**Background**

Hotels send staff up several times an hour with towels, drinks and parcels. We sell equipment to hotels from a catalogue and want to add an indoor delivery robot. It carries goods in two lockers from the front desk to the room door, rides the lifts and returns to its charging dock. It is a mid-priced product, so cost matters, but guests see it every day. We expect to sell 3,000 a year.

**Goals**

- Two separate lockers of at least 35 and 25 litres, each for 15 kg, both loaded at once.
- Lockers open by themselves. Nothing swings out toward the guest, and they stay shut if power fails.
- Ten hours' work on a charge, and a full recharge in the dock within six.
- At least 1.2 m/s along a level corridor.
- It finds its way without marks in the building, and stops for people and before descending stairs.

**Constraints**

- It passes gaps of 550 mm between furniture and turns round within a circle of 700 mm.
- Height at most 1,100 mm; mass at most 75 kg empty.
- It crosses sills of 20 mm and lift gaps of 35 mm, and climbs ramps of 10 degrees fully loaded.
- A steady push of 60 N at the top edge, from in front or behind, must not make it give way.
- A closing locker may push with 100 N at most.
- Without power it must hold itself on the ramp, yet staff must be able to release it and push it away.
- A spilled drink of 0.3 litres stays in the locker on a level floor.
- The existing dock charges 24 V lithium batteries at 7.5 A through two contacts 50 mm apart, 174 mm above the floor, at the robot's rear.
- Indoor use on carpet, tile and stone, with daily wiping.

**Design reasoning**

**Grip on an uneven floor**

The heaviest case is both lockers full on the ramp. I allow 63 kg for the robot, so 93 kg in all. On 10 degrees that pulls back with 93 × 9.81 × sin 10° = 158 N. With 165 mm wheels, two driven wheels need 6.5 N m each.

The turning circle settles where they go. With the driven axle at the front castors' line, the far corner would sweep a circle of about 880 mm. With the axle in the middle, the front corner with its safety edge swings at a radius of 295 mm, a 590 mm circle. So the drive wheels stand at mid-length, with two castors ahead and two behind.

Six wheels on a rigid chassis would leave the drive wheels hanging in the first hollow. Pressing each one down with its own spring is the simple cure, but then grip doesn't grow with payload. At 170 N a wheel and a friction of 0.7, 93 kg brakes at only 2.6 m/s². Instead, each drive wheel shares a steel rocker with the rear castor behind it. The pivot lies 100 mm behind the wheel and 95 mm ahead of the trailing castor's contact, so wheel and castor share the load. I estimate 215 N on each loaded drive wheel, which raises the braking to 3.2 m/s². The pivot is only 45 mm above the floor, so traction hardly shifts the load. The front castors are fixed to the chassis, and the nose cannot dip toward a guest.

A long spring, 129 mm free and 62 mm fitted, acts on each rocker. At about 1.48 N/mm it holds 99 N, 77 mm above the pivot: 7.6 N m. It sits captive between two seats. On a level floor it loads the drive wheel; when the body leans back it resists that instead. A damper slows the swing and rubber buffers end it.

The wheels are bought hub motors with a 4.5:1 gear, rated 10 N m. A spring-applied brake of 2 N m on each rotor gives 9 N m at the wheel, above the 6.5 needed. A button at the rear releases both brakes. It can draw on a small reserve battery, so a dead robot can still be pushed.

**Doors that stay out of the corridor**

A hinged door would sweep about 400 mm into the space where the guest stands. A roller shutter stays clear, but its slats collect spills and need room to coil. I choose two rigid doors that slide vertically in two layers, one face 14 mm behind the other. The upper one drops 320 mm in front of the lower one, and the lower one rises 245 mm behind the upper. Only one locker can be fully open at a time, which suits one guest at a time.

A door this wide would rack if it were pulled at one edge. Each therefore rides on a miniature rail at both sides, and a cross shaft drives a toothed belt at each edge. A 34-tooth pulley of 3 mm pitch moves the door 102 mm a turn, so a 60 rpm worm gearmotor opens the upper locker in about 5 s, with the last 60 mm at only 25 mm/s. The worm keeps the door shut without power. At the current limit, 0.8 N m over 16.2 mm is 49 N; with the falling door's own weight it pushes with about 60 N. A soft edge on the ledge that the upper door passes stops it sooner, and light curtains watch both mouths.

The fascia stands 6 mm above the lower locker's floor and 10 mm above the upper one's. The floors rise about 4 mm toward the back, so the lower locker holds roughly 316 × 405 × 3.9 mm, nearly 0.5 litres.

**A tower that the lidars can see under**

One lidar can't see through the robot. I put one in a slot at each end of the base. The back walls limit the front one to about 205 degrees and the rear one to about 250, so together they see all round, except for a small triangle within 0.2 m of each flank. A depth camera, an ultrasonic sensor and a pressure-sensitive front edge add what stands low ahead, and four downward drop sensors add stairs. Braking from 1.2 m/s at 3.2 m/s² takes 0.23 m, but the front drop sensors look down only 55 mm ahead of the castors' contact. So the camera has to find a drop first, and the control keeps to 0.3 m/s beside one and backward. The triangles at the flanks stay unwatched. A turning corner could strike a child there, so each flank needs a short-range sensor that stops the turn. Its place in the shell and its wiring have to be worked out.

The tower then stands on four 22 mm square steel posts between the slots. A 60 N push at 950 mm puts 48 N m on them; over their 137 mm spacing that is 350 N a pair, easily carried by M8 screws.

The chassis is two 6 mm steel plates, which keep the weight low. The tower has aluminium uprights; steel ones would add about 12 kg high up and use the whole mass allowance. The middle deck is 3 mm aluminium. With 15 kg on two runners, each 94 mm from a side, it is stressed to about 13 MPa and sags 1.4 mm.

The 24 V, 30 Ah battery lies between the wheels and slides out through a rear hatch with the robot standing.

**Making three thousand a year**

The shells, doors and liners are injection moulded in ABS, with 3 mm walls and 0.6 degrees of draft. The volume carries the moulds, and they form the bosses and lugs. The chassis and brackets are laser-cut and bent, because they need no tools of their own. Door carriers and rear uprights are extruded and sawn. Belt clamps, four a robot, are die-cast in zinc. Motors, castors, rails, belts, sensors and computers are bought.

Wheel leads run forward from the axles in a loose loop and rise through the deck, so the swing bends them gently. Power and data climb the left upright to the door controller between the lockers, and the network cable climbs the right one.

Assembly starts with the chassis and running gear, then the base plate, battery and electronics. The tower is built separately and bolted on. Fascia, doors, base shells, liners, side skins, top cover and rear skin follow. For service the rear skin, top cover and side skins come off in that order, and the liners stay in.

**Against the brief**

- Lockers: about 40 and 29 litres, met. The structure is sized for 15 kg in each at once; a load test is still due.
- Opening: nothing swings out, and the worms hold without power. Met.
- Endurance: 24 V × 30 Ah / 60 W = 12 h, so ten with reserve. Met by calculation with a new pack; ten hours take 25 Ah, so an aged one must be replaced before it holds less. The mean draw of 60 W is to be tested.
- Recharge: 30 Ah at 7.5 A is 4 h, about five with the computers on. Met by calculation.
- Speed: 174 rpm gives 1.5 m/s. Met.
- Navigation, and stopping for stairs and for people ahead or behind: to be tested. Calling the lifts isn't shown; the link to their controls has to be worked out.
- Stopping for people beside it: missed within 0.2 m of each flank, until the flank sensors are in.
- Gap and turning: 420 mm wide, 590 mm circle. Met with the present base; to be checked if it grows.
- Height and mass: 975 mm and 63 kg. Met, but both must be added up again with the larger wheels.
- Lift gap: a 75 mm castor dips 4.3 mm into 35 mm. To be tested.
- Sill: missed from a standstill. Starting against a square 20 mm sill takes 1.9 times the front castors' load, about 475 N loaded, and the wheels grip with 300. It needs a run-up, at 0.9 m/s at most so that a loaded robot doesn't tip; that is to be tested. The drive wheels would slip against it too, as they need a friction of 0.86 and I count on 0.7. All four castors and both drive wheels must grow until it can start against the sill; their sizes have to be worked out, and the base may grow with them.
- Ramp: torque and brakes suffice with 165 mm wheels; grip at the foot of the ramp is to be tested. At a friction of 0.7 only wheels of 221 mm or more climb the sill, and on the ramp those take 158 N × 0.1105 m / 2 = 8.7 N m each. That is too near the brakes' 9, so the larger wheels need stronger brakes, and the motors' torque must be checked.
- Push: the weight ahead of the rocker pins gives about 49 N m and the springs 15. Over 0.905 m that holds 71 N backward, the weaker direction. At 60 N the body first rocks back 1.5 degrees, about 24 mm at the top, before the springs take hold. The locking dampers must stop that too, unless the buyer allows it. Then it holds by estimate, to be tested; what the lean takes off the weight's moment has still to be worked out.
- Closing force: about 60 N steady, met by calculation; the peak on contact is to be tested.
- Release without power: provided; pushing effort to be tested.
- Spill: volume met; the seal is to be tested.
- Dock: contacts at 50 and 174 mm. Met.
- Floor types and daily wiping: to be tested.
- Price: not costed; that must be done before release.

Some weak spots remain. Beyond about 71 N the empty robot leans back 10 to 12 degrees onto its buffers. A guest leaning on it could fall, so the dampers must be a kind that locks while it stands; the push that then tips it has to be worked out. Deep hollows and worn tyres take load off the drive wheels; the grip left on the ramp then needs a sum of its own. Loaded, it must go down steep ramps nose first, because braking while backing down can make it slip. It could run someone down, so its control refuses to reverse down more than 3 degrees, except to creep clear of whatever the front edge has touched. An inertial sensor on the motion board has to tell it the slope. At 3 degrees a full robot is pulled with 93 × 9.81 × sin 3° = 48 N, against 158 on the steepest ramp; its grip there is to be tested. A dead door can be freed only by removing the rear skin, top cover and side skins and undoing its belt clamps. A hand could stay caught, so staff need a keyed release outside that uncouples the door from its worm. The coupling, and the key's way to it, have to be worked out.

The model below still lacks the flank sensors, larger castors, larger drive wheels with stronger brakes, locking dampers, inertial sensor and door release. I won't release it until all six are in.

design.py (build123d, millimetres) builds the pieces and their assembly, and ends with product, the parts list, where each made piece names the folder of its shop programs. Its other words: bodies: what moves as one, the first standing still; joins: how the copies of a body hold; joints: a tree, each at 0 in the pose drawn; stops: copies that meet at the end of a range; loops: pins that close a linkage; couples: gears, screws, belts and cables; followers: pushed along until they touch; rolls: how it runs on the floor; springs: their two ends; order: each copy with the way it comes from, and how far; show: about six seconds of the product at work; along: threaded on before the wire is fixed; bends: pressed aside as the other moves; carries: the load of its use; yearly: how many are made in a year; spec: the ratings, loads, sizes and flows of such a product; drives: what moves each axis; tools: tool points with their payload; harnesses: wires and cables with their ends, holds and runs, cut to length. Part 1 of 4:

FILE: design.py
"""Hotel delivery robot: two lockers with sliding doors on a differential base. The doors face -y."""
import functools
import math
from itertools import zip_longest

from build123d import *


# ---------------------------------------------------------------- outside
HALF_L, HALF_W, SKIRT_HALF_W, HEIGHT, CORNER = 245, 203, 210, 975, 75
WALL, RIB, SEAM, DOOR_GAP = 3, 1.8, 1, 2
ROOT_R = WALL / 2  # inside corners between walls
DRAFT = 0.6  # degrees, on the sides and rims of all mouldings
SLOPE = math.tan(math.radians(DRAFT))
FRONT, REAR, LEFT, RIGHT = -1, 1, -1, 1
SIDES, SIDE_NAMES = (LEFT, RIGHT), {LEFT: "left", RIGHT: "right"}

BASE_TOP, SKIRT_END_Z, SKIRT_MID_Z = 270, 42, 34
FLARE_Z, FLARE_RUN_OUT = (75, 158), 12  # the skirt's belly fades out between these heights, and so many degrees into the corners
SLOT = {FRONT: (129, 217, 243), REAR: (36, 203, 235)}  # lidar slots: distance of the back wall from the middle, floor, ceiling
COLLAR_SETBACK = 5.5  # lets the upper door pass over the front collar
LIGHT_Z, LIGHT_H, LIGHT_X, LIGHT_SLANT, LIGHT_END_Y = 176, 16, 74, 8, 182
LIGHT_REBATE, DIFFUSER_T = 1.5, 1.8
GATE_ROOM = 0.8  # between a diffuser's gated end and the end of its rebate
EYE_Z, EYE_D, EYE_MOUTH_D = 167, 44, 56
SONAR_Z, SONAR_X, SONAR_D = 202, 13.5, 13
RECESS_FOOT_Z, RECESS_DEPTH, RIM_BLEND, DOOR_BLEND = 94, 1, 2.5, 2
SEAM_SCREW_Z, SEAM_SPOT, SEAM_HEAD_D, PILLAR_SCREW = (64, 210), 1, 12, (184, 212)
SEAM_SHOULDER, SEAM_TAB_H, SEAM_LAP = (5, 4), 14, 2.6  # the screws' shoulders bottom on steel, and pass an ear of the front shell and a tab of the rear one
BUTTON_Y, SWITCH_Y, SOCKET_Y, FITTING_Z = -23, -57, 84, 254

JAMB_Y, JAMB_X, REAR_SEAM_Y = -168, 193, 163
SKIN_TOP, RIM_Z = 904, 950
LOWER_DOOR_HALF, LOWER_DOOR_Y, LOWER_DOOR_R, LOWER_DOOR_EDGE = 185, -231, 52, -164
LOWER_DOOR_Z, UPPER_DOOR_Z = (270, 576), (562, 922)
BEVEL_X = 172  # where the upper door's top edge starts to fall
ARCH_HALF_L, ARCH_HALF_W, FLANK_X, FLANK_DROP, FLANK_END = 238, 130, 148, 9, 194
SCREEN_Y, SCREEN_W, SCREEN_L, SCREEN_Z, SCREEN_TILT = -46, 217, 136, 967, 2.3  # 10.1 inch, 16:10, lying in the arch
MICROPHONE_Y, MICROPHONE_CIRCLE, MICROPHONES, DISH_D, DISH_DEPTH = 77, 70, 6, 92, 0.6
STOP_Z, STOP_FLOOR_Y, STOP_POCKET_D, PANEL_THREAD = 850, 237, 58, 16  # stop button in the rear skin, backed by the upper liner strap
STOP_HEAD_D, STOP_H, RELEASE_Z = 40, 16, 770  # the head stands 8 proud and latches after 4; the brakes' release button is under it
HATCH_HALF, HATCH_Z, HATCH_T, HATCH_WINDOW = 86, (47, 150), 1.5, (66, (50.5, 146))  # battery hatch in the rear shell
EDGE_H, EDGE_W, EDGE_END_Y, EDGE_SOCKET = 11, 7, -180, (-42, -234, 58)  # safety edge, ahead of the front skirt; it switches after 2
LIP_PROUD, LIP_BEAD, LIP_HALF_W = 1.5, 2, 195  # the skirt's lip, which backs the safety edge
SILL_EDGE_W, SILL_EDGE_H, SILL_EDGE_SOCKET = 5.5, 12, (-189, -150, 259)  # soft, steep sensing edge on the ledge that the upper door passes
CHARGE_SOCKET_X = 60  # in the rear collar

# ---------------------------------------------------------------- running gear
PLATE_Z, DECK_Z, PLATE_T, PLATE_BREAK = 45, 150, 6, 0.5
PLATE_TOP, DECK_TOP = PLATE_Z + PLATE_T, DECK_Z + PLATE_T
PLATE_HALF_W, PLATE_HALF_L, PLATE_R, WHEEL_BAY_X = 194, 238, 68, 143
WHEEL_D, WHEEL_W, RIM_D, HALF_TRACK = 165, 45, 130, 170
AXLE_Z, AXLE_D, AXLE_FLATS, AXLE_END_X, AXLE_SHOULDER_X = WHEEL_D / 2, 16, 14, 101, 145
ROCKER_X, PIVOT_Y, PIVOT_Z = 115, 100, 45  # halfway between drive wheel and rear caster, so that they share the load; low, so that traction hardly shifts it
ROCKER_SWING = (-9, 10)  # the drive wheel rides 22 above the casters' plane, or 24 below it
ROCKER_HALF_W, ROCKER_ENDS, ROCKER_T, WEB_Z = 22, (-122, 105), 4, 55  # its ends and its web's underside, from the pivot
ROCKER_H, ROCKER_END_H, ROCKER_CREST = 32, 25, 60
PIVOT_D, BUSH_D, BUSH_FLANGE, PIVOT_BLOCK_W, PIVOT_BLOCK_L, PIVOT_BLOCK_TOE = 12, 14, 1, 43.2, 40, -15
FORK_HALF_W, FORK_L, FORK_T, FORK_TOE, FORK_Y = 28, 45, 5, -14, -8  # fork, block and spring stand ahead of the pivot, clear of the caster's sweep
CLAMP_W, CLAMP_L, CLAMP_H, CLAMP_GAP = AXLE_SHOULDER_X - AXLE_END_X, 42, 17, 1  # the axle's shoulder bears on the clamp
SPRING_Z, SPRING_D, SPRING_WIRE, SPRING_COILS, SPRING_FREE = 80, 19, 1.9, 18, 129  # 99 N, 7.6 N m about the pivot; long and soft, and guided by its rod
LUG_HALF_SPAN, LUG_W, LUG_T, SEAT_W, SEAT_T = 38, 20, 5, 34, 5
SEAT_LIFT = 2  # on a level floor the front seat is off its lug and the spring loads the drive wheel; after 1.5 degrees of pitch it holds the body back instead
SPRING_FITTED = 2 * (LUG_HALF_SPAN - BUSH_FLANGE - SEAT_T) - SEAT_LIFT
ROCKER_PIN, ROCKER_PIN_Z, KNURL_BITE = (5, 10), 77, 0.1
DAMPER_EYES, DAMPER_D, DAMPER_ROD_D, SLEEVE_D, SLEEVE_L, DAMPER_SPACER = ((-20, 77), (93, 72)), 15, 6, 8, 9, 6  # eyes: on the fork, on the rocker
BUFFER_Y, BUFFER_D, BUFFER_H, BUFFER_STUD = (-89, 78), 20, 30, 6  # firm, so that they end the swing before the damper does
CASTER_X, CASTER_Y, CASTER_D, CASTER_W, CASTER_H, CASTER_TRAIL, CASTER_PITCH = 122, 175, 75, 24, 92, 20, 44
CASTER_PLATE_W, CASTER_PLATE_T, CASTER_BOLT_X = 60, 8, 7.5
RISER_W, RISER_H = 40, 50
BASE_POST_D, TOWER_POST_W, TOWER_POST_X = 20, 22, 89
SLOT_SCREW_Z, GUARD_T = {FRONT: 231, REAR: 220}, 1.5
BATTERY_HALF_W, BATTERY_Y, BATTERY_H, BOX_T, BOX_Y = 55, (-80, 185), 88, 1.5, (-50, 70)
CONTACT_X, CONTACT_Z, CONTACT_D, CONTACT_BLOCK_Y = 25, 174, 22, (226, 238)
DROP_REACH, DROP_TURN, DROP_LENS_D, DROP_H, DROP_L = 63, 50, 8, 8, 24  # drop sensors look down at the deck's corners, beyond the casters and outside the drive wheels' track
CAMERA_W, CAMERA_H, CAMERA_T, CAMERA_Y, CAMERA_TILT = 54, 26, 16, -235, 15  # 58 degrees of view: it sees the floor from 0.2 m ahead on
SENSOR_Y, LIDAR_Y, LIDAR_Z, LIDAR_W = -212, 175, 192, 56
NOTCH_HALF, NOTCH_LEAN = LIDAR_W / 2 + 2, 3  # the shells' notch round each lidar; its sides lean so many degrees, as the mould's halves shut along them
STRAP_X, STRAP_TOP, STRAP_TIP, STRAP_HALF_W = HALF_W - SEAM_SPOT - SEAM_SHOULDER[1], 221, 203, 14
WHEEL_GUARD_X, WHEEL_GUARD_Y, WHEEL_GUARD_H, WHEEL_GUARD_T, WHEEL_GUARD_LEG, WHEEL_GUARD_FOOT = 203, 100, 30, 4, (152, 186), 26
STANDOFF_X, STANDOFF_D, STANDOFF_SPIGOT, STANDOFF_PRESS = SKIRT_HALF_W - SEAM_SPOT - SEAM_SHOULDER[1], 14, 8, 0.05
SHELF_Z, SHELF_Y = 188, (-64, -18)
COMPUTER_X, COMPUTER_Y, COMPUTER_H = (114, 194), (-120, -20), 50
DRIVER_HALF_W, DRIVER_Y, DRIVER_H = 62, (68, 144), 31
GROMMET_D, SMALL_GROMMET_D, CLINCH_D, SPACER_H, BOARD_T = 28, 18, 5.4, 5, 1.6
POWER_BOARD, MOTION_BOARD, DOOR_BOARD, LIGHT_BOARD = (116, 78), (116, 50), (120, 80), (110, 20)
POWER_BOARD_Y, MOTION_BOARD_Y, DOOR_BOARD_Y, BOARD_MARGIN = -65, 3, 80, 4.5
LIGHT_BOARD_AT, LIGHT_BOARD_TURN, LIGHT_SPACER_H = (128, 207), 20, 18

# ---------------------------------------------------------------- tower and door drives
LOCKER_W, LOCKER_R, FASCIA_Y, LINER_BACK_Y, SPRUE_D = 320, 12, -209, 201, 5
LOCKER_Z = {"lower": (280, 515), "upper": (593, 915)}  # 30 and 40 litres
LOCKER_LIP, MOUTH_LAP = {"lower": 4.5, "upper": 8.5}, 1.5  # the fascia stands above each floor, and holds back cargo and spills
SEAL_T, SEAL_GAP = 3, 2.1
SHEET_T, FLANGE_H, RUNNER_X, RUNNER_H, RUNNER_W = 3, 24, 70, 5, 10
DECK_FACE = {"bottom": (272, -1), "middle": (585, -1), "top": (922, 1)}  # height of the flat face, and the way the flanges point
DECK_T, FLANGE_SCREW = {"bottom": 5, "middle": SHEET_T, "top": SHEET_T}, 16.5
UPRIGHT_X, UPRIGHT_T, UPRIGHT_Z = 164, 6, (248, 945)
UPRIGHT_OUT = UPRIGHT_X + UPRIGHT_T
FRONT_UPRIGHT_Y, REAR_UPRIGHT_Y, REAR_LEG = (-158, 36), (133, 208), 22
LINER_STRAP_Z, LINER_STRAP_W, LINER_STRAP_H, LINER_STRAP_T = {"lower": 340, "upper": STOP_Z}, 40, 16.5, 2
LAMP_Z, LAMP_D = {"lower": 480, "upper": 888}, 20
RAIL_W, RAIL_H, RAIL_PITCH, GUIDE_W, GUIDE_L, GUIDE_H, GUIDE_HOLES, GUIDE_TAP = 9, 6.5, 20, 20, 40, 10, (15, 16), 3  # MGN9H
GUIDE_PITCH, GUIDE_WASHER = 60, 0.5  # two blocks on each rail
CARRIER_X, CARRIER_T, CARRIER_END = UPRIGHT_OUT + GUIDE_H, 3, 12
DOORS = ("lower", "upper")
TRAVEL = {"lower": 245, "upper": -320}
RAIL_Y, GUIDE_Z = {"lower": -146, "upper": -68}, {"lower": 460, "upper": 770}
RAIL_OVERRUN = 2.5
RAIL_L = {door: round(abs(TRAVEL[door]) + GUIDE_PITCH + GUIDE_L + 2 * RAIL_OVERRUN) for door in DOORS}
RAIL_SCREWS = {"lower": (2, 5, 9, 13, 16), "upper": (0, 4, 9, 14, 18)}
RAIL_TO_SHAFT, SHAFT_Z, SHAFT_D, SHAFT_FLAT, SHAFT_HALF_L = 40, 540, 8, 3.5, 185.5
SHAFT_GROUND_D = SHAFT_D - 0.01  # g6: slides through the 688 bearings
SHAFT_FLAT_FROM = {LEFT: 174, RIGHT: 126}
SHAFT_Y = {door: RAIL_Y[door] + RAIL_TO_SHAFT for door in DOORS}
BELT_PITCH, BELT_T, BELT_W, BELT_X, PULLEY_TEETH, PULLEY_ROOT_D = 3, 2.4, 6, 172.2, 34, 29.3  # HTD 3M
DOOR_FEED = -PULLEY_TEETH * BELT_PITCH / 360  # mm a degree; the clamps ride on the belts' front runs
BELT_SPAN = {"lower": 306, "upper": 381}
BELT_CLAMP_LOW, BELT_CLAMP_SCREW = SHAFT_Z + 30, (-25, 6)  # screws: from the shaft's line, and up and down
END_SWITCH_H, END_SWITCH_SEAT, FLAG_REACH = 9.5, 7, 6
BELT_CLAMP_Z = {door: BELT_CLAMP_LOW - min(TRAVEL[door], 0) for door in DOORS}
DOOR_BOSS = {"lower": (172.5, -187, 95), "upper": (195.5, -176, 115)}  # x, face, pitch
GEARBOX_T, GEARBOX_Y, GEARBOX_H, MOTOR_D, MOTOR_END = 34, (-38, 20), 40, 31, -95
END_STOP_L, END_STOP_H, END_BUFFER_T, COUNTERSINK_D = 25, 9, 3, 9.2  # an open door is run onto its stops, which then bear what rests on it
BEARING_D, LEAD_IN = 15.99, 0.4
DATUM_PIN, FRAME_PIN, DATUM_PROUD, PIN_PRESS, PIN_PLAY = (3, 6), (4, 8), 1.5, 0.01, 0.1  # ISO 2338 m6
SKIN_BOSS_D, SKIN_SEAT_X, SKIN_FLANGE, SKIN_LUG = 11, 194, 19, 7
SKIN_HEAD_ROOM, SKIN_FLOAT = 8.6, 1.5
JAMB_BAR_T, JAMB_BAR_Y, JAMB_BAR_Z = 6, (-158, -118), (310, 898)
INSERT_D, INSERT_L = 5.6, 8  # hole for a brass insert M4
STUD_NECK, STUD_HEAD, KEYHOLE_L = (5, 3.2), (9, 2), 8
TOP_BAY_Z = DECK_FACE["top"][0] + SHEET_T
SCREEN_T, SCREEN_EAR, GLASS_T, EAR_T = 8, (124, 55), 4.8, 2
GASKET_T, GASKET_GAP, MICROPHONE_TOP, BAFFLE_T = 1.5, 1, 5, 10
BRUSH_Y, BRUSH_Z, BRUSH_H, BRUSH_W, BRUSH_WIPE = -161, (274, 900), {"lower": 8.5, "upper": 10.5}, 6, 1.5
CURTAIN_Z, CURTAIN_L, CURTAIN_W, CURTAIN_T, CURTAIN_PLUG_D = {"lower": 528, "upper": 926}, 300, 14, 8, 12  # each looks down across its mouth at a reflector
REFLECTOR_W, REFLECTOR_T, REFLECTOR_Y, REFLECTOR_LEDGE_Z, CURTAIN_SCREW_X = 6, 0.6, -217, 597, 60
ANDROID_AT, ROUTER_AT, SPEAKER_AT = (0, 105), (112, 165), (0, 185)
ANTENNA_X, ANTENNA_Z, ANTENNA_L = 95, 730, 100
RESERVE_AT, RESERVE_W = (115, 150), 70

X, Y, Z = Vector(1, 0, 0), Vector(0, 1, 0), Vector(0, 0, 1)
CUT, KEEP = Mode.SUBTRACT, Mode.INTERSECT
CLEAR = {3: 3.4, 4: 4.5, 5: 5.5, 6: 6.6, 8: 9}  # ISO 273 medium


# ---------------------------------------------------------------- features
def seat(at, way):
    return Location(Plane(origin=at, z_dir=way))


def grid(xs, ys, zs):
    return [(x, y, z) for x in xs for y in ys for z in zs]


def both(size, middle=0):
    return (middle - size, middle + size)


def moved(places, points):
    return [tuple((place * Location(point)).position) for place in places for point in points]


def pad(xs, ys, zs, mode=Mode.ADD):
    with Locations(tuple(sum(span) / 2 for span in (xs, ys, zs))):
        Box(*(abs(span[1] - span[0]) for span in (xs, ys, zs)), mode=mode)


def rods(points, way, d, length, start=0, end_d=None, mode=Mode.ADD):
    """Cylinders or cones from each point along way."""
    foot = (Align.CENTER, Align.CENTER, Align.MIN)
    with Locations(*(seat(Vector(point) + way * start, way) for point in points)):
        if end_d is None:
            Cylinder(d / 2, length, align=foot, mode=mode)
        else:
            Cone(d / 2, end_d / 2, length, align=foot, mode=mode)


def holes(points, way, d, depth, start=0, end_d=None):
    rods(points, way, d, depth, start, end_d, CUT)


def outline(points):
    """A polygon; a third number rounds that corner."""
    with BuildSketch() as sketch:
        Polygon(*(point[:2] for point in points), align=None)
        for x, y, radius in (point for point in points if len(point) == 3):
            fillet(sketch.vertices().sort_by_distance((x, y, 0))[0], radius)
    return sketch.sketch


def mirrored(half):
    """The corners of an outline that is symmetric about its second axis."""
    return [*half, *((-point[0], *point[1:]) for point in reversed(half))]


def oblong(us, vs, radius):
    with BuildSketch() as sketch:
        with Locations((sum(us) / 2, sum(vs) / 2)):
            RectangleRounded(abs(us[1] - us[0]), abs(vs[1] - vs[0]), radius)
    return sketch.sketch


def across(axis, at):
    """The sketch plane square to an axis: (y, z), (x, z) or (x, y)."""
    return Plane.YZ.offset(at) if axis == X else Plane.XZ.offset(-at) if axis == Y else Plane.XY.offset(at)


def prism(sketch, axis, span, mode=Mode.ADD):
    return extrude(across(axis, min(span)) * sketch, amount=abs(span[1] - span[0]), dir=axis, mode=mode)


def tapered(axis, sections, mode=Mode.ADD):
    return loft([across(axis, at) * sketch for at, sketch in sections], ruled=True, mode=mode)


def turned(points, mode=Mode.ADD):
    """A body of revolution about z from (radius, z) corners."""
    revolve(Plane.XZ * outline(points), Axis.Z, mode=mode)


def folded(points, thickness):
    """Section of a bent sheet: points along one face, the metal to their left, inside radius one thickness."""
    path = [Vector(*point) for point in points]
    lefts = [Z.cross((b - a).normalized()) * thickness for a, b in zip(path, path[1:])]
    near, far = [points[0]], [tuple(path[0] + lefts[0])[:2]]
    for corner, before, after in zip(path[1:], lefts, lefts[1:]):
        outside = before.cross(after).Z > 0
        near.append((corner.X, corner.Y, thickness * (2 if outside else 1)))
        far.append((*tuple(corner + before + after)[:2], thickness * (1 if outside else 2)))
    return outline([*near, points[-1], tuple(path[-1] + lefts[-1])[:2], *reversed(far)])


def rib(axis, root, tip, us, vs, mode=Mode.ADD):
    """A drafted rib that rises along the axis from root to tip."""
    lean = abs(tip - root) * SLOPE
    tapered(axis, [(at, outline([(us[0] + k, vs[0] + k), (us[1] - k, vs[0] + k), (us[1] - k, vs[1] - k), (us[0] + k, vs[1] - k)]))
                   for at, k in ((root, 0), (tip, lean))], mode)


def bosses(points, way, d, length):
    """Drafted bosses from their free ends toward the wall."""
    rods(points, way, d, length, end_d=d + 2 * length * SLOPE)


def level(points, z):
    return [(x, y, z) for x, y, _ in points]


def at_y(points, y):
    return [(x, y, z) for x, _, z in points]


# ---------------------------------------------------------------- places
ORIGIN = [(0, 0, 0)]
ROCKERS = [Location((side * ROCKER_X, PIVOT_Y, PIVOT_Z)) for side in SIDES]
HUBS = [Location(Plane((side * HALF_TRACK, 0, AXLE_Z), x_dir=Z, z_dir=X * side)) for side in SIDES]
CASTERS = [Location((side * CASTER_X, end * CASTER_Y, CASTER_H)) for end in (FRONT, REAR) for side in SIDES]
SPRING_SEATS = [place * Location(Plane((0, FORK_Y + end * (LUG_HALF_SPAN - BUSH_FLANGE) + lift, SPRING_Z), x_dir=X, z_dir=Y * end))
                for place in ROCKERS for end, lift in ((FRONT, SEAT_LIFT), (REAR, 0))]
DAMPER_X, DAMPER_WAY = ROCKER_X - FORK_HALF_W - DAMPER_SPACER - SLEEVE_L / 2, (Vector(0, *DAMPER_EYES[1]) - Vector(0, *DAMPER_EYES[0])).normalized()
LIDARS = [Location((0, end * LIDAR_Y, LIDAR_Z)) for end in (FRONT, REAR)]
RETAINERS = [Location((0, BATTERY_Y[0], PLATE_TOP), (0, 0, 180)), Location((0, BATTERY_Y[1], PLATE_TOP))]
STRAPS = [Location((0, 0, 0), (0, 0, 180)), Location()]
POWER_PLACE = Location((0, POWER_BOARD_Y, DECK_TOP + SPACER_H))
MOTION_PLACE = Location((0, MOTION_BOARD_Y, DECK_TOP + SPACER_H))
DOOR_BOARD_PLACE = Location((0, DOOR_BOARD_Y, DECK_FACE["middle"][0] - SHEET_T - SPACER_H), (180, 0, 0))
LIGHT_PLACES = [Location((side * LIGHT_BOARD_AT[0], end * LIGHT_BOARD_AT[1], DECK_TOP + LIGHT_SPACER_H), (0, 0, 90 + 90 * end - side * end * LIGHT_BOARD_TURN))
                for end in (FRONT, REAR) for side in SIDES]
FITTINGS = [Location(Plane((-HALF_W + abs(y) * SLOPE, y, FITTING_Z), x_dir=Z, z_dir=(-1, math.copysign(SLOPE, y), 0))) for y in (BUTTON_Y, SWITCH_Y, SOCKET_Y)]
STOP_PLACE, RELEASE_PLACE = (Location(Plane((0, y, z), x_dir=-X, z_dir=Y)) for y, z in ((STOP_FLOOR_Y, STOP_Z), (HALF_L, RELEASE_Z)))
CHARGE_PLACE = Location(Plane((CHARGE_SOCKET_X, HALF_L, FITTING_Z), x_dir=X, z_dir=Y))
RESERVE_PLACE = Location((*RESERVE_AT, DECK_FACE["middle"][0] - SHEET_T), (180, 0, 0))
DROP_SENSORS = [Location((side * (PLATE_HALF_W - PLATE_R), end * (PLATE_HALF_L - PLATE_R), DECK_TOP), (0, 0, 90 - 90 * end - side * end * DROP_TURN)) * Location(Y * DROP_REACH)
                for end in (FRONT, REAR) for side in SIDES]
CURTAINS = [Location(Plane((0, FASCIA_Y - WALL, CURTAIN_Z[door]), x_dir=-X, z_dir=-Y)) for door in DOORS]
REFLECTORS = [Location((0, y, z), (DRAFT, 0, 0)) * Location(Y * (REFLECTOR_Y - y)) for y, z in ((0, BASE_TOP), (FASCIA_Y - WALL, REFLECTOR_LEDGE_Z))]
ANTENNAS = [Location(Plane((x, HALF_L - WALL, ANTENNA_Z), x_dir=X, z_dir=-Y)) for x in both(ANTENNA_X)]
MOTORS = [Location((UPRIGHT_X, SHAFT_Y[door], SHAFT_Z), (turn, 0, 0)) for door, turn in zip(DOORS, (0, 180))]
DRIVE_SIDES = [(door, side) for door in DOORS for side in SIDES]
RAIL_Z = {door: both(RAIL_L[door] / 2, GUIDE_Z[door] + TRAVEL[door] / 2) for door in DOORS}
END_SWITCHES = [Location(Plane((-UPRIGHT_OUT, SHAFT_Y[door], BELT_CLAMP_LOW + rise), x_dir=lead, z_dir=-X)) for door in DOORS for rise, lead in ((0, Z), (abs(TRAVEL[door]), -Z))]
LAMPS = [Location(Plane((0, LINER_BACK_Y, LAMP_Z[door]), x_dir=X, z_dir=Y)) for door in DOORS]
BATTERY_PLACE, DRIVER_PLACE, COMPUTER_PLACE = (Location((0, 0, z)) for z in (PLATE_TOP, DECK_TOP, SHELF_Z))
CAMERA_PLACE, SONAR_PLACE = Location((0, CAMERA_Y, EYE_Z), (CAMERA_TILT, 0, 0)), Location((0, SENSOR_Y, SONAR_Z))
SCREEN_PLACE, MICROPHONE_PLACE = Location((0, SCREEN_Y, SCREEN_Z), (SCREEN_TILT, 0, 0)), Location((0, MICROPHONE_Y, 959))
SCREEN_UP = SCREEN_PLACE.z_axis.direction
GROMMETS = [(-76, -82, DECK_Z), (76, -82, DECK_Z), (0, -124, DECK_Z)]
SMALL_GROMMETS = grid([-UPRIGHT_X], SHAFT_Y.values(), [BELT_CLAMP_LOW + 17])


def on_upright(side, y, z):
    """A frame on the outer face of an upright: x up, z outward."""
    return Location(Plane((side * UPRIGHT_OUT, y, z), x_dir=Z, z_dir=X * side))


def damper_eyes(side, outward=0):
    return [(side * (DAMPER_X + outward), PIVOT_Y + y, PIVOT_Z + z) for y, z in DAMPER_EYES]


def skirt_edge(y):
    return SKIRT_END_Z - (HALF_L - abs(y)) * SLOPE


def flange_line(deck):
    face, way = DECK_FACE[deck]
    return face + way * FLANGE_SCREW


def board_holes(size, z=0):
    return grid(both(size[0] / 2 - BOARD_MARGIN), both(size[1] / 2 - BOARD_MARGIN) if size != LIGHT_BOARD else [0], [z])


def rail_holes(door):
    count = RAIL_L[door] // RAIL_PITCH
    return [(RAIL_L[door] - (count - 1) * RAIL_PITCH) / 2 + k * RAIL_PITCH for k in range(count)]


# ---------------------------------------------------------------- hole patterns: the points under the screw heads
WEB_TOP = WEB_Z + ROCKER_T
CLAMP_X = AXLE_END_X + CLAMP_W / 2
AXLE_BOLTS = grid(both(8.5, ROCKER_X - CLAMP_X), both(14), [0])
ROCKER_AXLE_BOLTS = [(x + CLAMP_X - ROCKER_X, y - PIVOT_Y, WEB_TOP) for x, y, _ in AXLE_BOLTS]
ROCKER_CASTER_BOLTS = grid(both(CASTER_BOLT_X), [CASTER_Y - PIVOT_Y], [WEB_TOP])
PIVOT_BOLTS, FORK_BOLTS = grid(both(8.5), both(13, FORK_Y), [WEB_TOP]), grid(both(8), both(12, FORK_Y), [DECK_TOP - PIVOT_Z])
ROCKER_PINS = {side: grid([side * ROCKER_HALF_W], both(LUG_HALF_SPAN - BUSH_FLANGE + ROCKER_PIN[0] / 2, FORK_Y + SEAT_LIFT), [ROCKER_PIN_Z]) for side in SIDES}
CASTER_SCREWS = grid(both(CASTER_PITCH / 2), both(CASTER_PITCH / 2), [-2.5])
RISER_BOLTS = [point for x in both(ROCKER_X) for point in grid(both(CASTER_BOLT_X, x), [-CASTER_Y], [DECK_TOP])]
BUFFERS = grid(both(ROCKER_X), [PIVOT_Y + y for y in BUFFER_Y], [DECK_Z])
BASE_POSTS = grid(both(40), [-140], [PLATE_Z]) + grid(both(79), [44], [PLATE_Z])
TOWER_POSTS = grid(both(TOWER_POST_X), [end * (SLOT[end][0] - WALL - TOWER_POST_W / 2) for end in (FRONT, REAR)], [DECK_Z])
SLOT_SCREWS = {end: grid(both(TOWER_POST_X), [end * (SLOT[end][0] + GUARD_T)], [SLOT_SCREW_Z[end]]) for end in (FRONT, REAR)}
BOX_SCREWS = grid(both(68), (BOX_Y[0] + 10, BOX_Y[1] - 10), [PLATE_TOP + BOX_T])
RETAINER_SCREWS = grid(both(16), [12], [BOX_T])
CONTACT_BLOCK_SCREWS = grid(both(42), [sum(CONTACT_BLOCK_Y) / 2], [DECK_Z])
CONTACTS = grid(both(CONTACT_X), [CONTACT_BLOCK_Y[1]], [CONTACT_Z])
SENSOR_FOOT_SCREWS = grid(both(14), [SENSOR_Y + 19], [PLATE_TOP + SHEET_T])
CAMERA_TAPS = grid([-CAMERA_W / 2], [CAMERA_T / 2], both(7))
CAMERA_SCREWS = moved([CAMERA_PLACE * Location(-X * SHEET_T)], CAMERA_TAPS)
SONAR_SCREWS = grid(both(16), [SENSOR_Y + SHEET_T], [SONAR_Z])
SKIRT_SCREWS = {end: grid(both(18), [end * 228], [SKIRT_END_Z + 0.1]) for end in (FRONT, REAR)}
HATCH_SCREWS = grid(both(HATCH_HALF - 8), [HALF_L], both(30, sum(HATCH_Z) / 2))
DROP_SCREW, CURTAIN_TAPS = [(0, -12, DROP_H)], grid(both(CURTAIN_SCREW_X), [0], [0])
CURTAIN_SCREWS = moved([place * Location((0, 0, -WALL)) for place in CURTAINS], CURTAIN_TAPS)
LIDAR_SCREWS, LIDAR_FOOT_SCREWS = grid(both(18), both(15), [-2]), grid(both(42), [0], [DECK_TOP + 2 - LIDAR_Z])
STRAP_SCREWS = grid([124], both(7), [DECK_TOP + SHEET_T])
SEAM_SCREWS = [(half - SEAM_SPOT, 0, z) for half, z in zip((SKIRT_HALF_W, HALF_W), SEAM_SCREW_Z)]
PILLAR_SCREWS = grid(both(PILLAR_SCREW[0]), [SLOT[REAR][0]], [PILLAR_SCREW[1]])
WHEEL_GUARD_SCREWS = grid(both(10, sum(WHEEL_GUARD_LEG) / 2), both(WHEEL_GUARD_Y + 14), [DECK_Z - WHEEL_GUARD_T])
SHELF_SCREWS = grid([92], (SHELF_Y[0] + 8, SHELF_Y[1] - 8), [DECK_TOP + SHEET_T])
COMPUTER_SCREWS = grid((124, 184), (SHELF_Y[0] + 8, SHELF_Y[1] - 10), [SHELF_Z - SHEET_T])
DRIVER_SCREWS = grid(both(DRIVER_HALF_W + 6), (DRIVER_Y[0] + 6, DRIVER_Y[1] - 6), [DECK_TOP + 2])
BASE_BOARD_SCREWS = moved([POWER_PLACE], board_holes(POWER_BOARD, BOARD_T)) + moved([MOTION_PLACE], board_holes(MOTION_BOARD, BOARD_T))
LIGHT_BOARD_SCREWS = moved(LIGHT_PLACES, board_holes(LIGHT_BOARD, BOARD_T))
DOOR_BOARD_SCREWS = moved([DOOR_BOARD_PLACE], board_holes(DOOR_BOARD, BOARD_T))
DECK_SCREW_Y = (-135, 20, 150, 188)
FASCIA_SCREWS = grid(both(120), [FASCIA_Y - WALL], [flange_line(deck) for deck in DECK_FACE])
MOTOR_SCREWS = grid([-GEARBOX_T], (-30, 12), both(14))
SKIN_RESTS, SKIN_LUG_Y = [(-140, 295), (2, 295), (2, 615), (146, 295)], (-140, 20, 146)
SKIN_BOSSES = [*((y, SKIN_TOP + 11) for y in (-140, 2)), *((REAR_SEAM_Y + 11, z) for z in (300, 615, 880))]
SKIN_SLOT_TURNS = (0, 0, 90, 90)  # each slot runs along its flange; the last boss is the round one
LINER_SCREW_X, REAR_SKIN_SCREW_X, STRAP_END_X = 60, 110, 177
STRAP_FACE_Y = REAR_UPRIGHT_Y[1] + LINER_STRAP_T
REAR_SKIN_SCREWS = grid(both(REAR_SKIN_SCREW_X), [STRAP_FACE_Y + WALL], LINER_STRAP_Z.values())
COVER_STUDS, COVER_SCREWS = (grid(both(x), [y], [DECK_FACE["top"][0]]) for x, y in ((138, -192), (60, 231)))
SCREEN_EARS, MICROPHONE_EARS = grid(both(SCREEN_EAR[0]), both(SCREEN_EAR[1]), [-SCREEN_T]), grid(both(46), [0], [0])
SCREEN_SCREWS, MICROPHONE_SCREWS = moved([SCREEN_PLACE], SCREEN_EARS), moved([MICROPHONE_PLACE], MICROPHONE_EARS)
ANDROID_SCREWS, ROUTER_SCREWS, SPEAKER_SCREWS = grid(both(48), both(40), [2]), grid(both(35), [-25], [2]), grid(both(40), [9], [2])
TOP_UNITS = [Location((*at, TOP_BAY_Z), (0, 0, turn)) for at, turn in ((ANDROID_AT, 0), (ROUTER_AT, 180), (SPEAKER_AT, 0))]
TOP_UNIT_SCREWS = [p for place, pattern in zip(TOP_UNITS, (ANDROID_SCREWS, ROUTER_SCREWS, SPEAKER_SCREWS)) for p in moved([place], pattern)]
RESERVE_EARS = grid([0], both(RESERVE_W / 2 + 5), [2])
RESERVE_SCREWS = moved([RESERVE_PLACE], RESERVE_EARS)
IDLER_THROW, IDLER_SEAT = 1, 6  # eccentric hub that tensions the belt
HATCH_INSERTS, COVER_INSERTS = at_y(HATCH_SCREWS, HALF_L - HATCH_T), level(COVER_STUDS + COVER_SCREWS, TOP_BAY_Z)


# ---------------------------------------------------------------- base shells
BASE_CORNER = (HALF_W - (HALF_L - CORNER) * SLOPE - CORNER, HALF_L - CORNER)


def wrap(half, edge, face, radius, inset=0):
    """Plan of a panel that wraps round one end, with drafted sides: open at y = edge, closed at y = face."""
    face -= math.copysign(inset, face)
    return outline(mirrored([(half - inset, edge), (half - inset - abs(face - edge) * SLOPE, face, radius - inset)]))


def on_corner(angle, inset):
    return Vector(BASE_CORNER) + X.rotate(Axis.Z, angle) * (CORNER - inset)


def base_plan(end, inset):
    arc = [(point.X, end * point.Y) for point in (on_corner(angle, inset) for angle in (DRAFT, 45, 90))]
    with BuildSketch() as sketch:
        with BuildLine():
            for side in SIDES:
                ThreePointArc(*((side * x, y) for x, y in arc))
            Polyline(arc[0], (HALF_W - inset, 0), (inset - HALF_W, 0), (-arc[0][0], arc[0][1]))
            Line(arc[2], (-arc[2][0], arc[2][1]))
        make_face()
    return sketch.sketch


def belly_plan(end, swell, inset):
    """Plan of the base up to the run-out: each side is one arc from the seam, tangent to the corner."""
    seam, normal = Vector(HALF_W + swell - inset, 0), X.rotate(Axis.Z, DRAFT)
    reach, corner = seam - Vector(BASE_CORNER), CORNER - inset
    turn = DRAFT
    if swell:
        radius = (reach.length ** 2 - corner ** 2) / (2 * (reach.dot(normal) - corner))
        turn = X.get_angle(normal * radius - reach)
    with BuildSketch() as sketch:
        with BuildLine():
            for side in SIDES:
                start, *arc = ((side * point.X, end * point.Y) for point in (seam, *(on_corner(a, inset) for a in (turn, FLARE_RUN_OUT - 1, FLARE_RUN_OUT))))
                TangentArc(start, arc[0], tangent=(-side * SLOPE, end)) if swell else Line(start, arc[0])
                ThreePointArc(*arc)
            for x, y in (start, arc[-1]):
                Line((x, y), (-x, y))
        make_face()
    return sketch.sketch


@functools.cache
def base_body(end, inset):
    """Half of the base, its skirt swelling out beside the wheel."""
    (low, high), swell, foot = FLARE_Z, SKIRT_HALF_W - HALF_W, SKIRT_MID_Z - 40
    rows = [(low + (high - low) * k / 6, swell * (1 + math.cos(math.pi * k / 6)) / 2) for k in range(7)]
    with BuildPart() as body:
        prism(base_plan(end, inset), Z, (foot, BASE_TOP + 40))
        pad(both(HALF_L), (0, end * on_corner(FLARE_RUN_OUT, inset).Y), (foot, high), CUT)
        prism(belly_plan(end, swell, inset), Z, (foot, low))
        loft([Plane.XY.offset(z) * belly_plan(end, out, inset) for z, out in rows])
    return body.part


def slot_section(end, grown):
    back, floor, ceiling = SLOT[end]
    lean = (HALF_L - back) * SLOPE
    return outline([(end * (HALF_L + 2), floor - grown), (end * (back - grown), floor + lean - grown, 2 + grown),
                    (end * (back - grown), ceiling - lean + grown, 2 + grown), (end * (HALF_L + 2), ceiling + grown)])


def collar_plan(edge, inset):
    return wrap(HALF_W - COLLAR_SETBACK, edge, COLLAR_SETBACK - HALF_L, CORNER - COLLAR_SETBACK, inset)


def collar_setback(inset):
    """What is taken off the front collar to let the upper door pass."""
    heights = (SLOT[FRONT][2] - 10, BASE_TOP + 50)
    with BuildPart() as step:
        pad(both(HALF_L), (-HALF_L - 5, JAMB_Y + inset), heights)
        prism(collar_plan(JAMB_Y + 5, inset), Z, heights, CUT)
    return step.part


def base_elevation(end, lower=0):
    far = HALF_L + 5
    middle, corner = (0, SKIRT_MID_Z), (end * BASE_CORNER[1], skirt_edge(BASE_CORNER[1]))
    with BuildSketch() as sketch:
        with BuildLine():
            TangentArc(middle, corner, tangent=(end, SLOPE))
            Polyline(corner, (end * far, skirt_edge(far)), (end * far, BASE_TOP - far * SLOPE - lower), (0, BASE_TOP - lower), middle)
        make_face()
    return sketch.sketch


def collar_lining():
    """The front collar's wall and sill as they stand in the room, rounded into each other and into the slot's ceiling"""
    with BuildPart() as lining:
        add(collar_setback(WALL))
        add(sill())
        prism(slot_section(FRONT, WALL), X, both(HALF_L))
        fillet([lining.edges().sort_by_distance((0, COLLAR_SETBACK + WALL - HALF_L, z))[0] for z in (SLOT[FRONT][2] + WALL, BASE_TOP - 2 * WALL)], ROOT_R)
    return lining.part


@functools.cache
def base_room(end):
    with BuildPart() as room:
        add(base_body(end, WALL))
        prism(slot_section(end, WALL), X, both(HALF_L), CUT)
        fillet(room.edges().sort_by_distance((0, end * HALF_L, SLOT[end][1]))[0], ROOT_R)
        if end == FRONT:
            add(collar_lining(), mode=CUT)
    return room.part


def light_window(end, side, inset, lean=1):
    """The corner light's outline, run along y with draft."""
    def section(k):
        low, high = both(LIGHT_H / 2 - inset + k, LIGHT_Z)
        return outline([(side * (LIGHT_X + 1.6 * (inset - k)), low, 2), (side * HALF_L, low), (side * HALF_L, high),
                        (side * (LIGHT_X + LIGHT_SLANT + 0.6 * (inset - k)), high, 4)])
    run = HALF_L + 2 - LIGHT_END_Y - 2 * inset
    with BuildPart() as window:
        tapered(Y, [(end * (HALF_L + 2 - run), section(0)), (end * (HALF_L + 2), section(lean * run * SLOPE))])
    return window.part


def corner_band(end, outer, inner):
    """A layer of the shell at the lights' height, between two depths under its face."""
    with BuildPart() as band:
        prism(base_plan(end, outer), Z, both(LIGHT_H, LIGHT_Z))
        prism(base_plan(end, inner), Z, both(LIGHT_H, LIGHT_Z), CUT)
    return band.part


def seam_details(end):
    """What the side cores leave: spot faces with a run-out on the seam, room for the front shell's ears, and the fittings' holes."""
    r = SEAM_HEAD_D / 2 + 0.5
    with BuildPart() as details:
        for side in SIDES:
            spots = [(side * x, y, z) for x, y, z in SEAM_SCREWS]
            rods(spots, X * side, SEAM_SHOULDER[0] + 0.4, 8, start=-SEAM_SHOULDER[1])
            if end == REAR:
                rods(spots, X * side, 2 * r - 0.4, 5, start=SEAM_SPOT - WALL - 0.1)
            for x, _, z in spots:
                prism(outline([(r, z - r, r - 0.5), (r, z + r, r - 0.5), (-r, z + r), (-26, z + 1.5), (-26, z - 1.5), (-r, z - r)]), X, (x, x + side * 3))
        for place in FITTINGS:
            if place.position.Y * end > 0:
                rods([place.position], X, PANEL_THREAD + 0.3, 8, start=-2)
    return details.part


def seam_lap(end):
    """The rear shell's tongue, or its rebate in the front shell, between the screws and beyond them"""
    play = 0.2 if end == FRONT else 0
    with BuildPart() as lap:
        pad(both(HALF_L), (-SEAM_LAP - play, 0), (SKIRT_MID_Z + WALL - play, BASE_TOP - WALL + play))
        for z in SEAM_SCREW_Z:
            pad(both(HALF_L), both(WALL), both(SEAM_TAB_H - play, z), CUT)
        add(base_body(FRONT, WALL / 2 - play), mode=KEEP)
        if end == REAR:
            add(Pos(0, -WALL) * base_body(REAR, WALL - 0.3), mode=CUT)
    return lap.part


def seam_ears():
    """They carry the front shell round the seam screws, under the heads"""
    with BuildPart() as ears:
        for side in SIDES:
            for x, y, z in SEAM_SCREWS:
                rods([(side * x, y, z)], -X * side, SEAM_HEAD_D + 0.2, WALL)
                inside = x + SEAM_SPOT - WALL + 0.02
                prism(outline([(0, 0), (0, SEAM_HEAD_D), (side * (inside + SEAM_HEAD_D * SLOPE), SEAM_HEAD_D), (side * inside, 0)]), Z, both(SEAM_HEAD_D, z), CUT)
        pad(both(HALF_L), (-SEAM_HEAD_D, 0), (0, BASE_TOP), CUT)
    return ears.part


def seam_tabs():
    """They reach from the rear shell behind the ears, lie on standoff and strap, and run out into the wall"""
    with BuildPart() as tabs:
        for side in SIDES:
            for (x, _, z), rest, run in zip(SEAM_SCREWS, (STANDOFF_D / 2, STRAP_HALF_W), (WHEEL_GUARD_Y, SLOT[REAR][0] - 2)):
                inner, outer = x - SEAM_SHOULDER[1] - (run - rest) * SLOPE, x + SEAM_SPOT - WALL
                rib(Y, run, -SEAM_TAB_H / 2, sorted((side * inner, side * (outer + 1.2))), both(SEAM_TAB_H / 2 + run * SLOPE, z))
                pad((side * (outer - 0.1), side * HALF_L), (-SEAM_TAB_H, 0), both(SEAM_TAB_H, z), CUT)
                pad((side * (outer - 1), side * HALF_L), (WHEEL_GUARD_Y / 2, HALF_L), both(SEAM_TAB_H, z), CUT)
        prism(slot_section(REAR, 1), X, both(HALF_L), CUT)
    return tabs.part


def notch_half(y):
    return NOTCH_HALF + (LIDAR_Y + NOTCH_HALF - y) * math.tan(math.radians(NOTCH_LEAN))


def lidar_notch(end):
    """The lidar's way through the slot's floor and back wall"""
    back, floor, ceiling = SLOT[end]
    with BuildPart() as notch:
        prism(outline(mirrored([(notch_half(0), 0), (NOTCH_HALF, end * (LIDAR_Y + NOTCH_HALF), 12)])), Z, (floor - 8, ceiling - (HALF_L - back) * SLOPE - 0.3))
    return notch.part


def face_recess():
    """Lies between the front lights, carries on the slant of their tips, and runs out downward."""
    foot, top = RECESS_FOOT_Z, SLOT[FRONT][1] + 2
    edges = [(LIGHT_X - 2 + LIGHT_SLANT * ((z - LIGHT_Z) / LIGHT_H + 0.5), z) for z in (foot, top)]
    with BuildPart() as recess:
        prism(outline([(depth - HALF_L, z) for depth, z in ((-1, foot), (0, foot), (RECESS_DEPTH, EYE_Z - EYE_D), (RECESS_DEPTH, top), (-1, top))]), X, both(HALF_L))
        prism(outline(mirrored(edges)), Y, both(WALL, -HALF_L), KEEP)
    return recess.part


def lip_shadow(end, mode):
    """The lip's outline, run along y with draft."""
    rib(Y, 0, end * (HALF_L + WALL), both(LIP_HALF_W), (skirt_edge(0) - EDGE_H + 0.5, PLATE_TOP), mode)


def lip_plan(inset):
    return Pos(0, -LIP_PROUD) * base_plan(FRONT, inset)


def skirt_lip():
    """Backs the safety edge and shows above it as a bead; the edge's tail passes the notch."""
    with BuildPart() as lip:
        prism(lip_plan(0), Z, (0, SKIRT_END_Z + LIP_BEAD))
        prism(base_plan(FRONT, WALL), Z, (0, PLATE_TOP), CUT)
        lip_shadow(FRONT, KEEP)
        rib(Y, -HALF_L - WALL, 2 * WALL - HALF_L, both(7, EDGE_SOCKET[0]), (0, SKIRT_END_Z - 4), CUT)
    return lip.part


@functools.cache
def slotted_body(end):
    with BuildPart() as body:
        add(base_body(end, 0))
        prism(slot_section(end, 0), X, both(HALF_L), CUT)
        fillet(body.edges().sort_by_distance((0, end * HALF_L, SLOT[end][1]))[0], RIM_BLEND)
    return body.part


def hatch_outline(grown):
    return oblong(both(HATCH_HALF + grown), (HATCH_Z[0] - grown, HATCH_Z[1] + grown), 6 + grown)

def hatch_opening():
    """The battery's way out, with a rebate and four inserts for the hatch"""
    half, heights = HATCH_WINDOW
    bosses(at_y(HATCH_SCREWS, HALF_L - WALL - INSERT_L - 1), Y, 10, INSERT_L + 2)
    prism(hatch_outline(0.3), Y, (HALF_L - HATCH_T, HALF_L), CUT)
    prism(oblong(both(half), heights, 4), Y, (HALF_L - WALL, HALF_L), CUT)
    holes(HATCH_INSERTS, -Y, INSERT_D, INSERT_L + 0.5)


def base_shell(end):
    with BuildPart() as shell:
        add(slotted_body(end))
        add(base_room(end), mode=CUT)
        add(lidar_notch(end), mode=CUT)
        if end == FRONT:
            add(collar_setback(0), mode=CUT)
            add(face_recess(), mode=CUT)
            holes([(0, RECESS_DEPTH - HALF_L, EYE_Z)], Y, EYE_MOUTH_D, 1.2, end_d=EYE_D)
            holes([(0, -HALF_L, EYE_Z)], Y, EYE_D, WALL)
            holes(grid(both(SONAR_X), [-HALF_L], [SONAR_Z]), Y, SONAR_D, WALL)
        else:
            holes(CONTACTS, Y, CONTACT_D + 2, 10)
            holes([CHARGE_PLACE.position], -Y, PANEL_THREAD + 0.3, WALL)
            holes(PILLAR_SCREWS, -Y, CLEAR[4], WALL)
            hatch_opening()
        prism(base_elevation(end), X, both(HALF_L), KEEP)
        if end == FRONT:
            add(skirt_lip())
            add(seam_lap(end), mode=CUT)
            add(seam_ears())
        else:
            add(seam_lap(end))
            add(seam_tabs())
        rib(Y, end * (HALF_L - WALL + 0.2), end * 220, both(30), (SKIRT_END_Z, PLATE_Z + 0.04))  # tongue under the base plate
        holes(SKIRT_SCREWS[end], Z, CLEAR[4], 6, start=-1)
        holes(SLOT_SCREWS[end], -Y * end, CLEAR[5], GUARD_T + WALL)
        for side in SIDES:
            add(light_window(end, side, 0) & corner_band(end, -2, LIGHT_REBATE), mode=CUT)
            add(light_window(end, side, 2.5), mode=CUT)
        add(seam_details(end), mode=CUT)
    return shell.part


def sill():
    """The ledge under the lower door, cut back round the fascia."""
    clear = UPRIGHT_X + 3.5
    with BuildPart() as ledge:
        prism(collar_plan(JAMB_Y + WALL, 1), Z, (BASE_TOP - 10, BASE_TOP))
        prism(base_elevation(FRONT, WALL), X, both(HALF_L), CUT)
        prism(outline(mirrored([(clear + 1, JAMB_Y + 5), (clear, FASCIA_Y - WALL - SEAM, 3)])), Z, (BASE_TOP - 10, BASE_TOP), CUT)
    return ledge.part


def make_front_shell():
    return base_shell(FRONT)


def make_rear_shell():
    return base_shell(REAR)


def make_battery_hatch():
    with BuildPart() as hatch:
        prism(hatch_outline(0), Y, (HALF_L - HATCH_T, HALF_L))
        holes(HATCH_SCREWS, -Y, CLEAR[4], HATCH_T)
    return hatch.part


def diffuser(side):
    with BuildPart() as strip:
        add(corner_band(FRONT, LIGHT_REBATE - DIFFUSER_T, LIGHT_REBATE))
        add(light_window(FRONT, side, 0.15, lean=-1), mode=KEEP)
        pad(both(HALF_L), (-LIGHT_END_Y - GATE_ROOM, 0), both(LIGHT_H, LIGHT_Z), CUT)
    return strip.part


def make_left_diffuser():
    return diffuser(LEFT)


def make_right_diffuser():
    return diffuser(RIGHT)


def make_camera_window():
    with BuildPart() as window:
        rods(ORIGIN, Z, EYE_D + 8, 2)
    return window.part


def make_safety_edge():
    (x, y, z), low = EDGE_SOCKET, SKIRT_END_Z - EDGE_H
    with BuildPart() as edge:
        prism(lip_plan(-EDGE_W), Z, (low, SKIRT_END_Z))
        fillet(edge.edges().filter_by(Axis.Z, reverse=True), 4)
        prism(lip_plan(0), Z, (0, PLATE_Z), CUT)
        pad(both(HALF_L), (EDGE_END_Y, 0), (0, PLATE_Z), CUT)
        pad(both(6, x), (-HALF_L - WALL, WALL + 3 - HALF_L), (low + 3, low + 6))
        pad(both(6, x), (WALL - HALF_L, WALL + 3 - HALF_L), (low + 3, z))
        pad(both(6, x), (WALL - HALF_L, y), both(4, z))
        sockets("Safety edge")
    return edge.part


def make_sill_edge():
    """Blends the collar into the lower door and leaves no ledge for a finger; a touch stops the upper door and sends it back up."""
    (x, y, z), end = SILL_EDGE_SOCKET, JAMB_Y - SEAM
    foot = BASE_TOP - HALF_L * SLOPE
    with BuildPart() as edge:
        tapered(Z, [(foot, collar_plan(end, 0)), (foot + SILL_EDGE_H, collar_plan(end, SILL_EDGE_W - 1.5))])
        prism(collar_plan(end, SILL_EDGE_W), Z, (foot, foot + SILL_EDGE_H), CUT)
        pad((x - 5, x + 2), (end - 6, end), (foot, BASE_TOP))
        pad(both(2, x), (end, y - 10), (foot, BASE_TOP))
        prism(base_elevation(FRONT), X, both(HALF_L), CUT)
        pad(both(2, x), (y - 12, y - 10), (z, BASE_TOP))
        pad(both(5, x), (y - 12, y), both(4, z))
        sockets("Sill edge")
    return edge.part


# ---------------------------------------------------------------- doors and skins
UPPER_WRAP = (HALF_W, JAMB_Y - DOOR_GAP, -HALF_L, CORNER)
LOWER_WRAP = (LOWER_DOOR_HALF, LOWER_DOOR_EDGE, LOWER_DOOR_Y, LOWER_DOOR_R)
REAR_WRAP = (HALF_W, REAR_SEAM_Y + SEAM, HALF_L, CORNER)
BEVEL_END_X = HALF_W - 5


def door_bosses(door, side):
    x, y, pitch = DOOR_BOSS[door]
    return grid([side * x], [y], [GUIDE_Z[door] + k * pitch for k in (-1, 0, 1)])


def trim_rims(shape, half_outline):
    """Trims a wrapped panel to its outline, with draft on the rims."""
    _, edge, face, _ = shape
    way = math.copysign(1, face)
    tapered(Y, [(edge - way, outline(mirrored(half_outline(0)))), (face + way, outline(mirrored(half_outline((abs(face - edge) + 2) * SLOPE))))], KEEP)


def door_panel(door, shape, heights, rib_h, rib_z, lip_z):
    span, inside = (heights[0] - 5, heights[1] + 5), shape[2] + WALL
    points = [point for side in SIDES for point in door_bosses(door, side)]
    prism(wrap(*shape), Z, span)
    prism(wrap(*shape, WALL), Z, span, CUT)
    # ribs and screw bosses
    for x in (-100, 0, 100):
        rib(Y, inside - 1, inside + rib_h, both(RIB / 2, x), (rib_z[0] - 10, rib_z[-1] + 10))
    for z in rib_z:
        rib(Y, inside - 1, inside + rib_h - 0.5, both(158), both(RIB / 2, z))
    rib(Y, inside - 1, inside + rib_h, both(158), both(WALL / 2, lip_z))  # broadens the closing edge
    if door == "upper":
        for x, y, z in points:
            reach = (x - math.copysign(3, x), x + math.copysign(12, x))
            tapered(Y, [(y - run, oblong((reach[0] - math.copysign(run * SLOPE, x), reach[1]), both(3 + run * SLOPE, z), 2.5)) for run in (0, 40)])
    else:
        bosses(points, -Y, 6, 28)
    prism(wrap(*shape), Z, span, KEEP)
    holes(points, -Y, 2.5, 15, end_d=2.2)


def bevelled(low, gap):
    """Half the outline of a panel that keeps a gap to the top cover, and whose upper corners fall to the side skins."""
    shoulder, top = (z + SEAM - gap for z in (SKIN_TOP, UPPER_DOOR_Z[1]))
    return lambda k: [(HALF_L, low + k), (HALF_L, shoulder - k), (BEVEL_END_X, shoulder - k), (BEVEL_X, top - k)]


def make_upper_door():
    with BuildPart() as door:
        door_panel("upper", UPPER_WRAP, UPPER_DOOR_Z, 6, (615, 700, 790, 880), UPPER_DOOR_Z[1] - 3.5)  # open, its ribs end above the sill edge
        trim_rims(UPPER_WRAP, bevelled(UPPER_DOOR_Z[0], DOOR_GAP))
        fillet([door.edges().sort_by_distance((0, -HALF_L, z))[0] for z in UPPER_DOOR_Z], DOOR_BLEND)
    return door.part


def make_lower_door():
    low, high = LOWER_DOOR_Z
    with BuildPart() as door:
        door_panel("lower", LOWER_WRAP, LOWER_DOOR_Z, 6, (290, 380, 470, 555), low + 2.5)
        trim_rims(LOWER_WRAP, lambda k: [(HALF_L, low + k), (HALF_L, high - k)])
    return door.part


def rear_pockets(grown, mode):
    """Screw wells and the stop button's pocket"""
    for points, d, flare in ((REAR_SKIN_SCREWS, 11, 0.02), ([STOP_PLACE.position], STOP_POCKET_D, 0.25)):
        depth = HALF_L - Vector(points[0]).Y + (WALL - 1 if grown else 1)
        rods(points, Y, d + 2 * grown, depth, start=-WALL if grown else 0, end_d=d + 2 * grown + 2 * depth * flare, mode=mode)


def make_rear_skin():
    span = (BASE_TOP - 5, RIM_Z)
    with BuildPart() as skin:
        prism(wrap(*REAR_WRAP), Z, span)
        prism(wrap(*REAR_WRAP, WALL), Z, span, CUT)
        trim_rims(REAR_WRAP, bevelled(BASE_TOP - SEAM, SEAM))  # upper edge as on the door
        rear_pockets(2.2, Mode.ADD)
        rear_pockets(0, CUT)
        rings = skin.edges().filter_by(lambda edge: edge.is_closed)  # the roots of wells and pocket, and the pocket's floor
        fillet([edge for y in (HALF_L - WALL, STOP_FLOOR_Y) for edge in rings.filter_by_position(Axis.Y, *both(0.1, y))], ROOT_R)
        holes(REAR_SKIN_SCREWS, -Y, CLEAR[4], WALL)
        holes([STOP_PLACE.position, RELEASE_PLACE.position], -Y, PANEL_THREAD + 0.3, WALL)
    return skin.part


def skin_outline(inset, *radius):
    front, rear = JAMB_Y + inset, REAR_SEAM_Y - inset
    low = BASE_TOP + SEAM + inset
    corners = [(rear, low - rear * SLOPE), (rear, SKIN_TOP - inset), (front, SKIN_TOP - inset), (front, low + front * SLOPE)]
    return outline([(0, low), *((y, z, *radius) for y, z in corners)])


def skin_room(side):
    with BuildPart() as room:
        tapered(X, [(side * JAMB_X, skin_outline(WALL - 0.5, WALL)), (side * (HALF_W - WALL), skin_outline(WALL - 0.3, WALL))])
        fillet(room.faces().sort_by(Axis(ORIGIN[0], X * side))[-1].edges(), ROOT_R)
    return room.part


def skin_screws(side, x=SKIN_SEAT_X):
    return [(side * x, y, z) for y, z in SKIN_BOSSES]


def skin_seats(side, sections, mode):
    """A body at each of a skin's screws, through (x, width) sections; all but the last are drawn out to slots."""
    for (y, z), turn in zip_longest(SKIN_BOSSES, SKIN_SLOT_TURNS):
        rows = []
        for x, width in sections:
            with BuildSketch() as section:
                with Locations((y, z)):
                    Circle(width / 2) if turn is None else SlotCenterToCenter(2 * SKIN_FLOAT, width, turn)
            rows.append((side * x, section.sketch))
        tapered(X, rows, mode)


def side_skin(side):
    """Its lugs drop behind the collar; its flanges are screwed from outside, and lie hidden under the top cover and the rear skin."""
    inside, flange = HALF_W - WALL, (side * JAMB_X, side * (JAMB_X + WALL))
    with BuildPart() as skin:
        tapered(X, [(side * JAMB_X, skin_outline(0)), (side * HALF_W, skin_outline(0.2))])
        add(skin_room(side), mode=CUT)
        # flanges, lugs, ribs, rests and screw bosses
        rib(X, *flange, (FRONT_UPRIGHT_Y[0] + BAFFLE_T + 1, REAR_SEAM_Y - 2), (SKIN_TOP - 1, SKIN_TOP + SKIN_FLANGE))
        rib(X, *flange, (REAR_SEAM_Y - 1, REAR_SEAM_Y + SKIN_FLANGE), (BASE_TOP + 2, SKIN_TOP - 2))
        fillet([skin.edges().sort_by_distance((flange[1], y, z))[0] for y, z in ((0, SKIN_TOP), (REAR_SEAM_Y, (BASE_TOP + SKIN_TOP) / 2))], ROOT_R)
        for y in SKIN_LUG_Y:
            edge = BASE_TOP - abs(y) * SLOPE
            rib(X, side * JAMB_X, side * (inside - abs(y) * SLOPE - 0.1), both(WALL / 2, y), (edge - SKIN_LUG, edge + 2))
        for y in (-80, 75):
            rib(X, side * (inside + 1), side * (inside - 5), both(RIB / 2, y), (BASE_TOP + 2, SKIN_TOP - 1))
        for z in (380, 520, 660, 800):
            rib(X, side * (inside + 1), side * (inside - 4.5), (JAMB_BAR_Y[1] + 0.2, REAR_SEAM_Y - 1), both(RIB / 2, z))
        for y, z in SKIN_RESTS:
            rib(X, side * (inside + 1), side * UPRIGHT_OUT, both(RIB / 2, y), both(6, z))
            rib(X, side * (inside + 1), side * UPRIGHT_OUT, both(6, y), both(RIB / 2, z))
        skin_seats(side, [(UPRIGHT_OUT, SKIN_BOSS_D), (SKIN_SEAT_X, SKIN_BOSS_D + 2 * (SKIN_SEAT_X - UPRIGHT_OUT) * SLOPE)], Mode.ADD)
        skin_seats(side, [(UPRIGHT_OUT, CLEAR[5]), (SKIN_SEAT_X, CLEAR[4])], CUT)
        skin_seats(side, [(SKIN_SEAT_X, SKIN_HEAD_ROOM), (SKIN_SEAT_X + WALL, SKIN_HEAD_ROOM + 0.2)], CUT)
    return skin.part
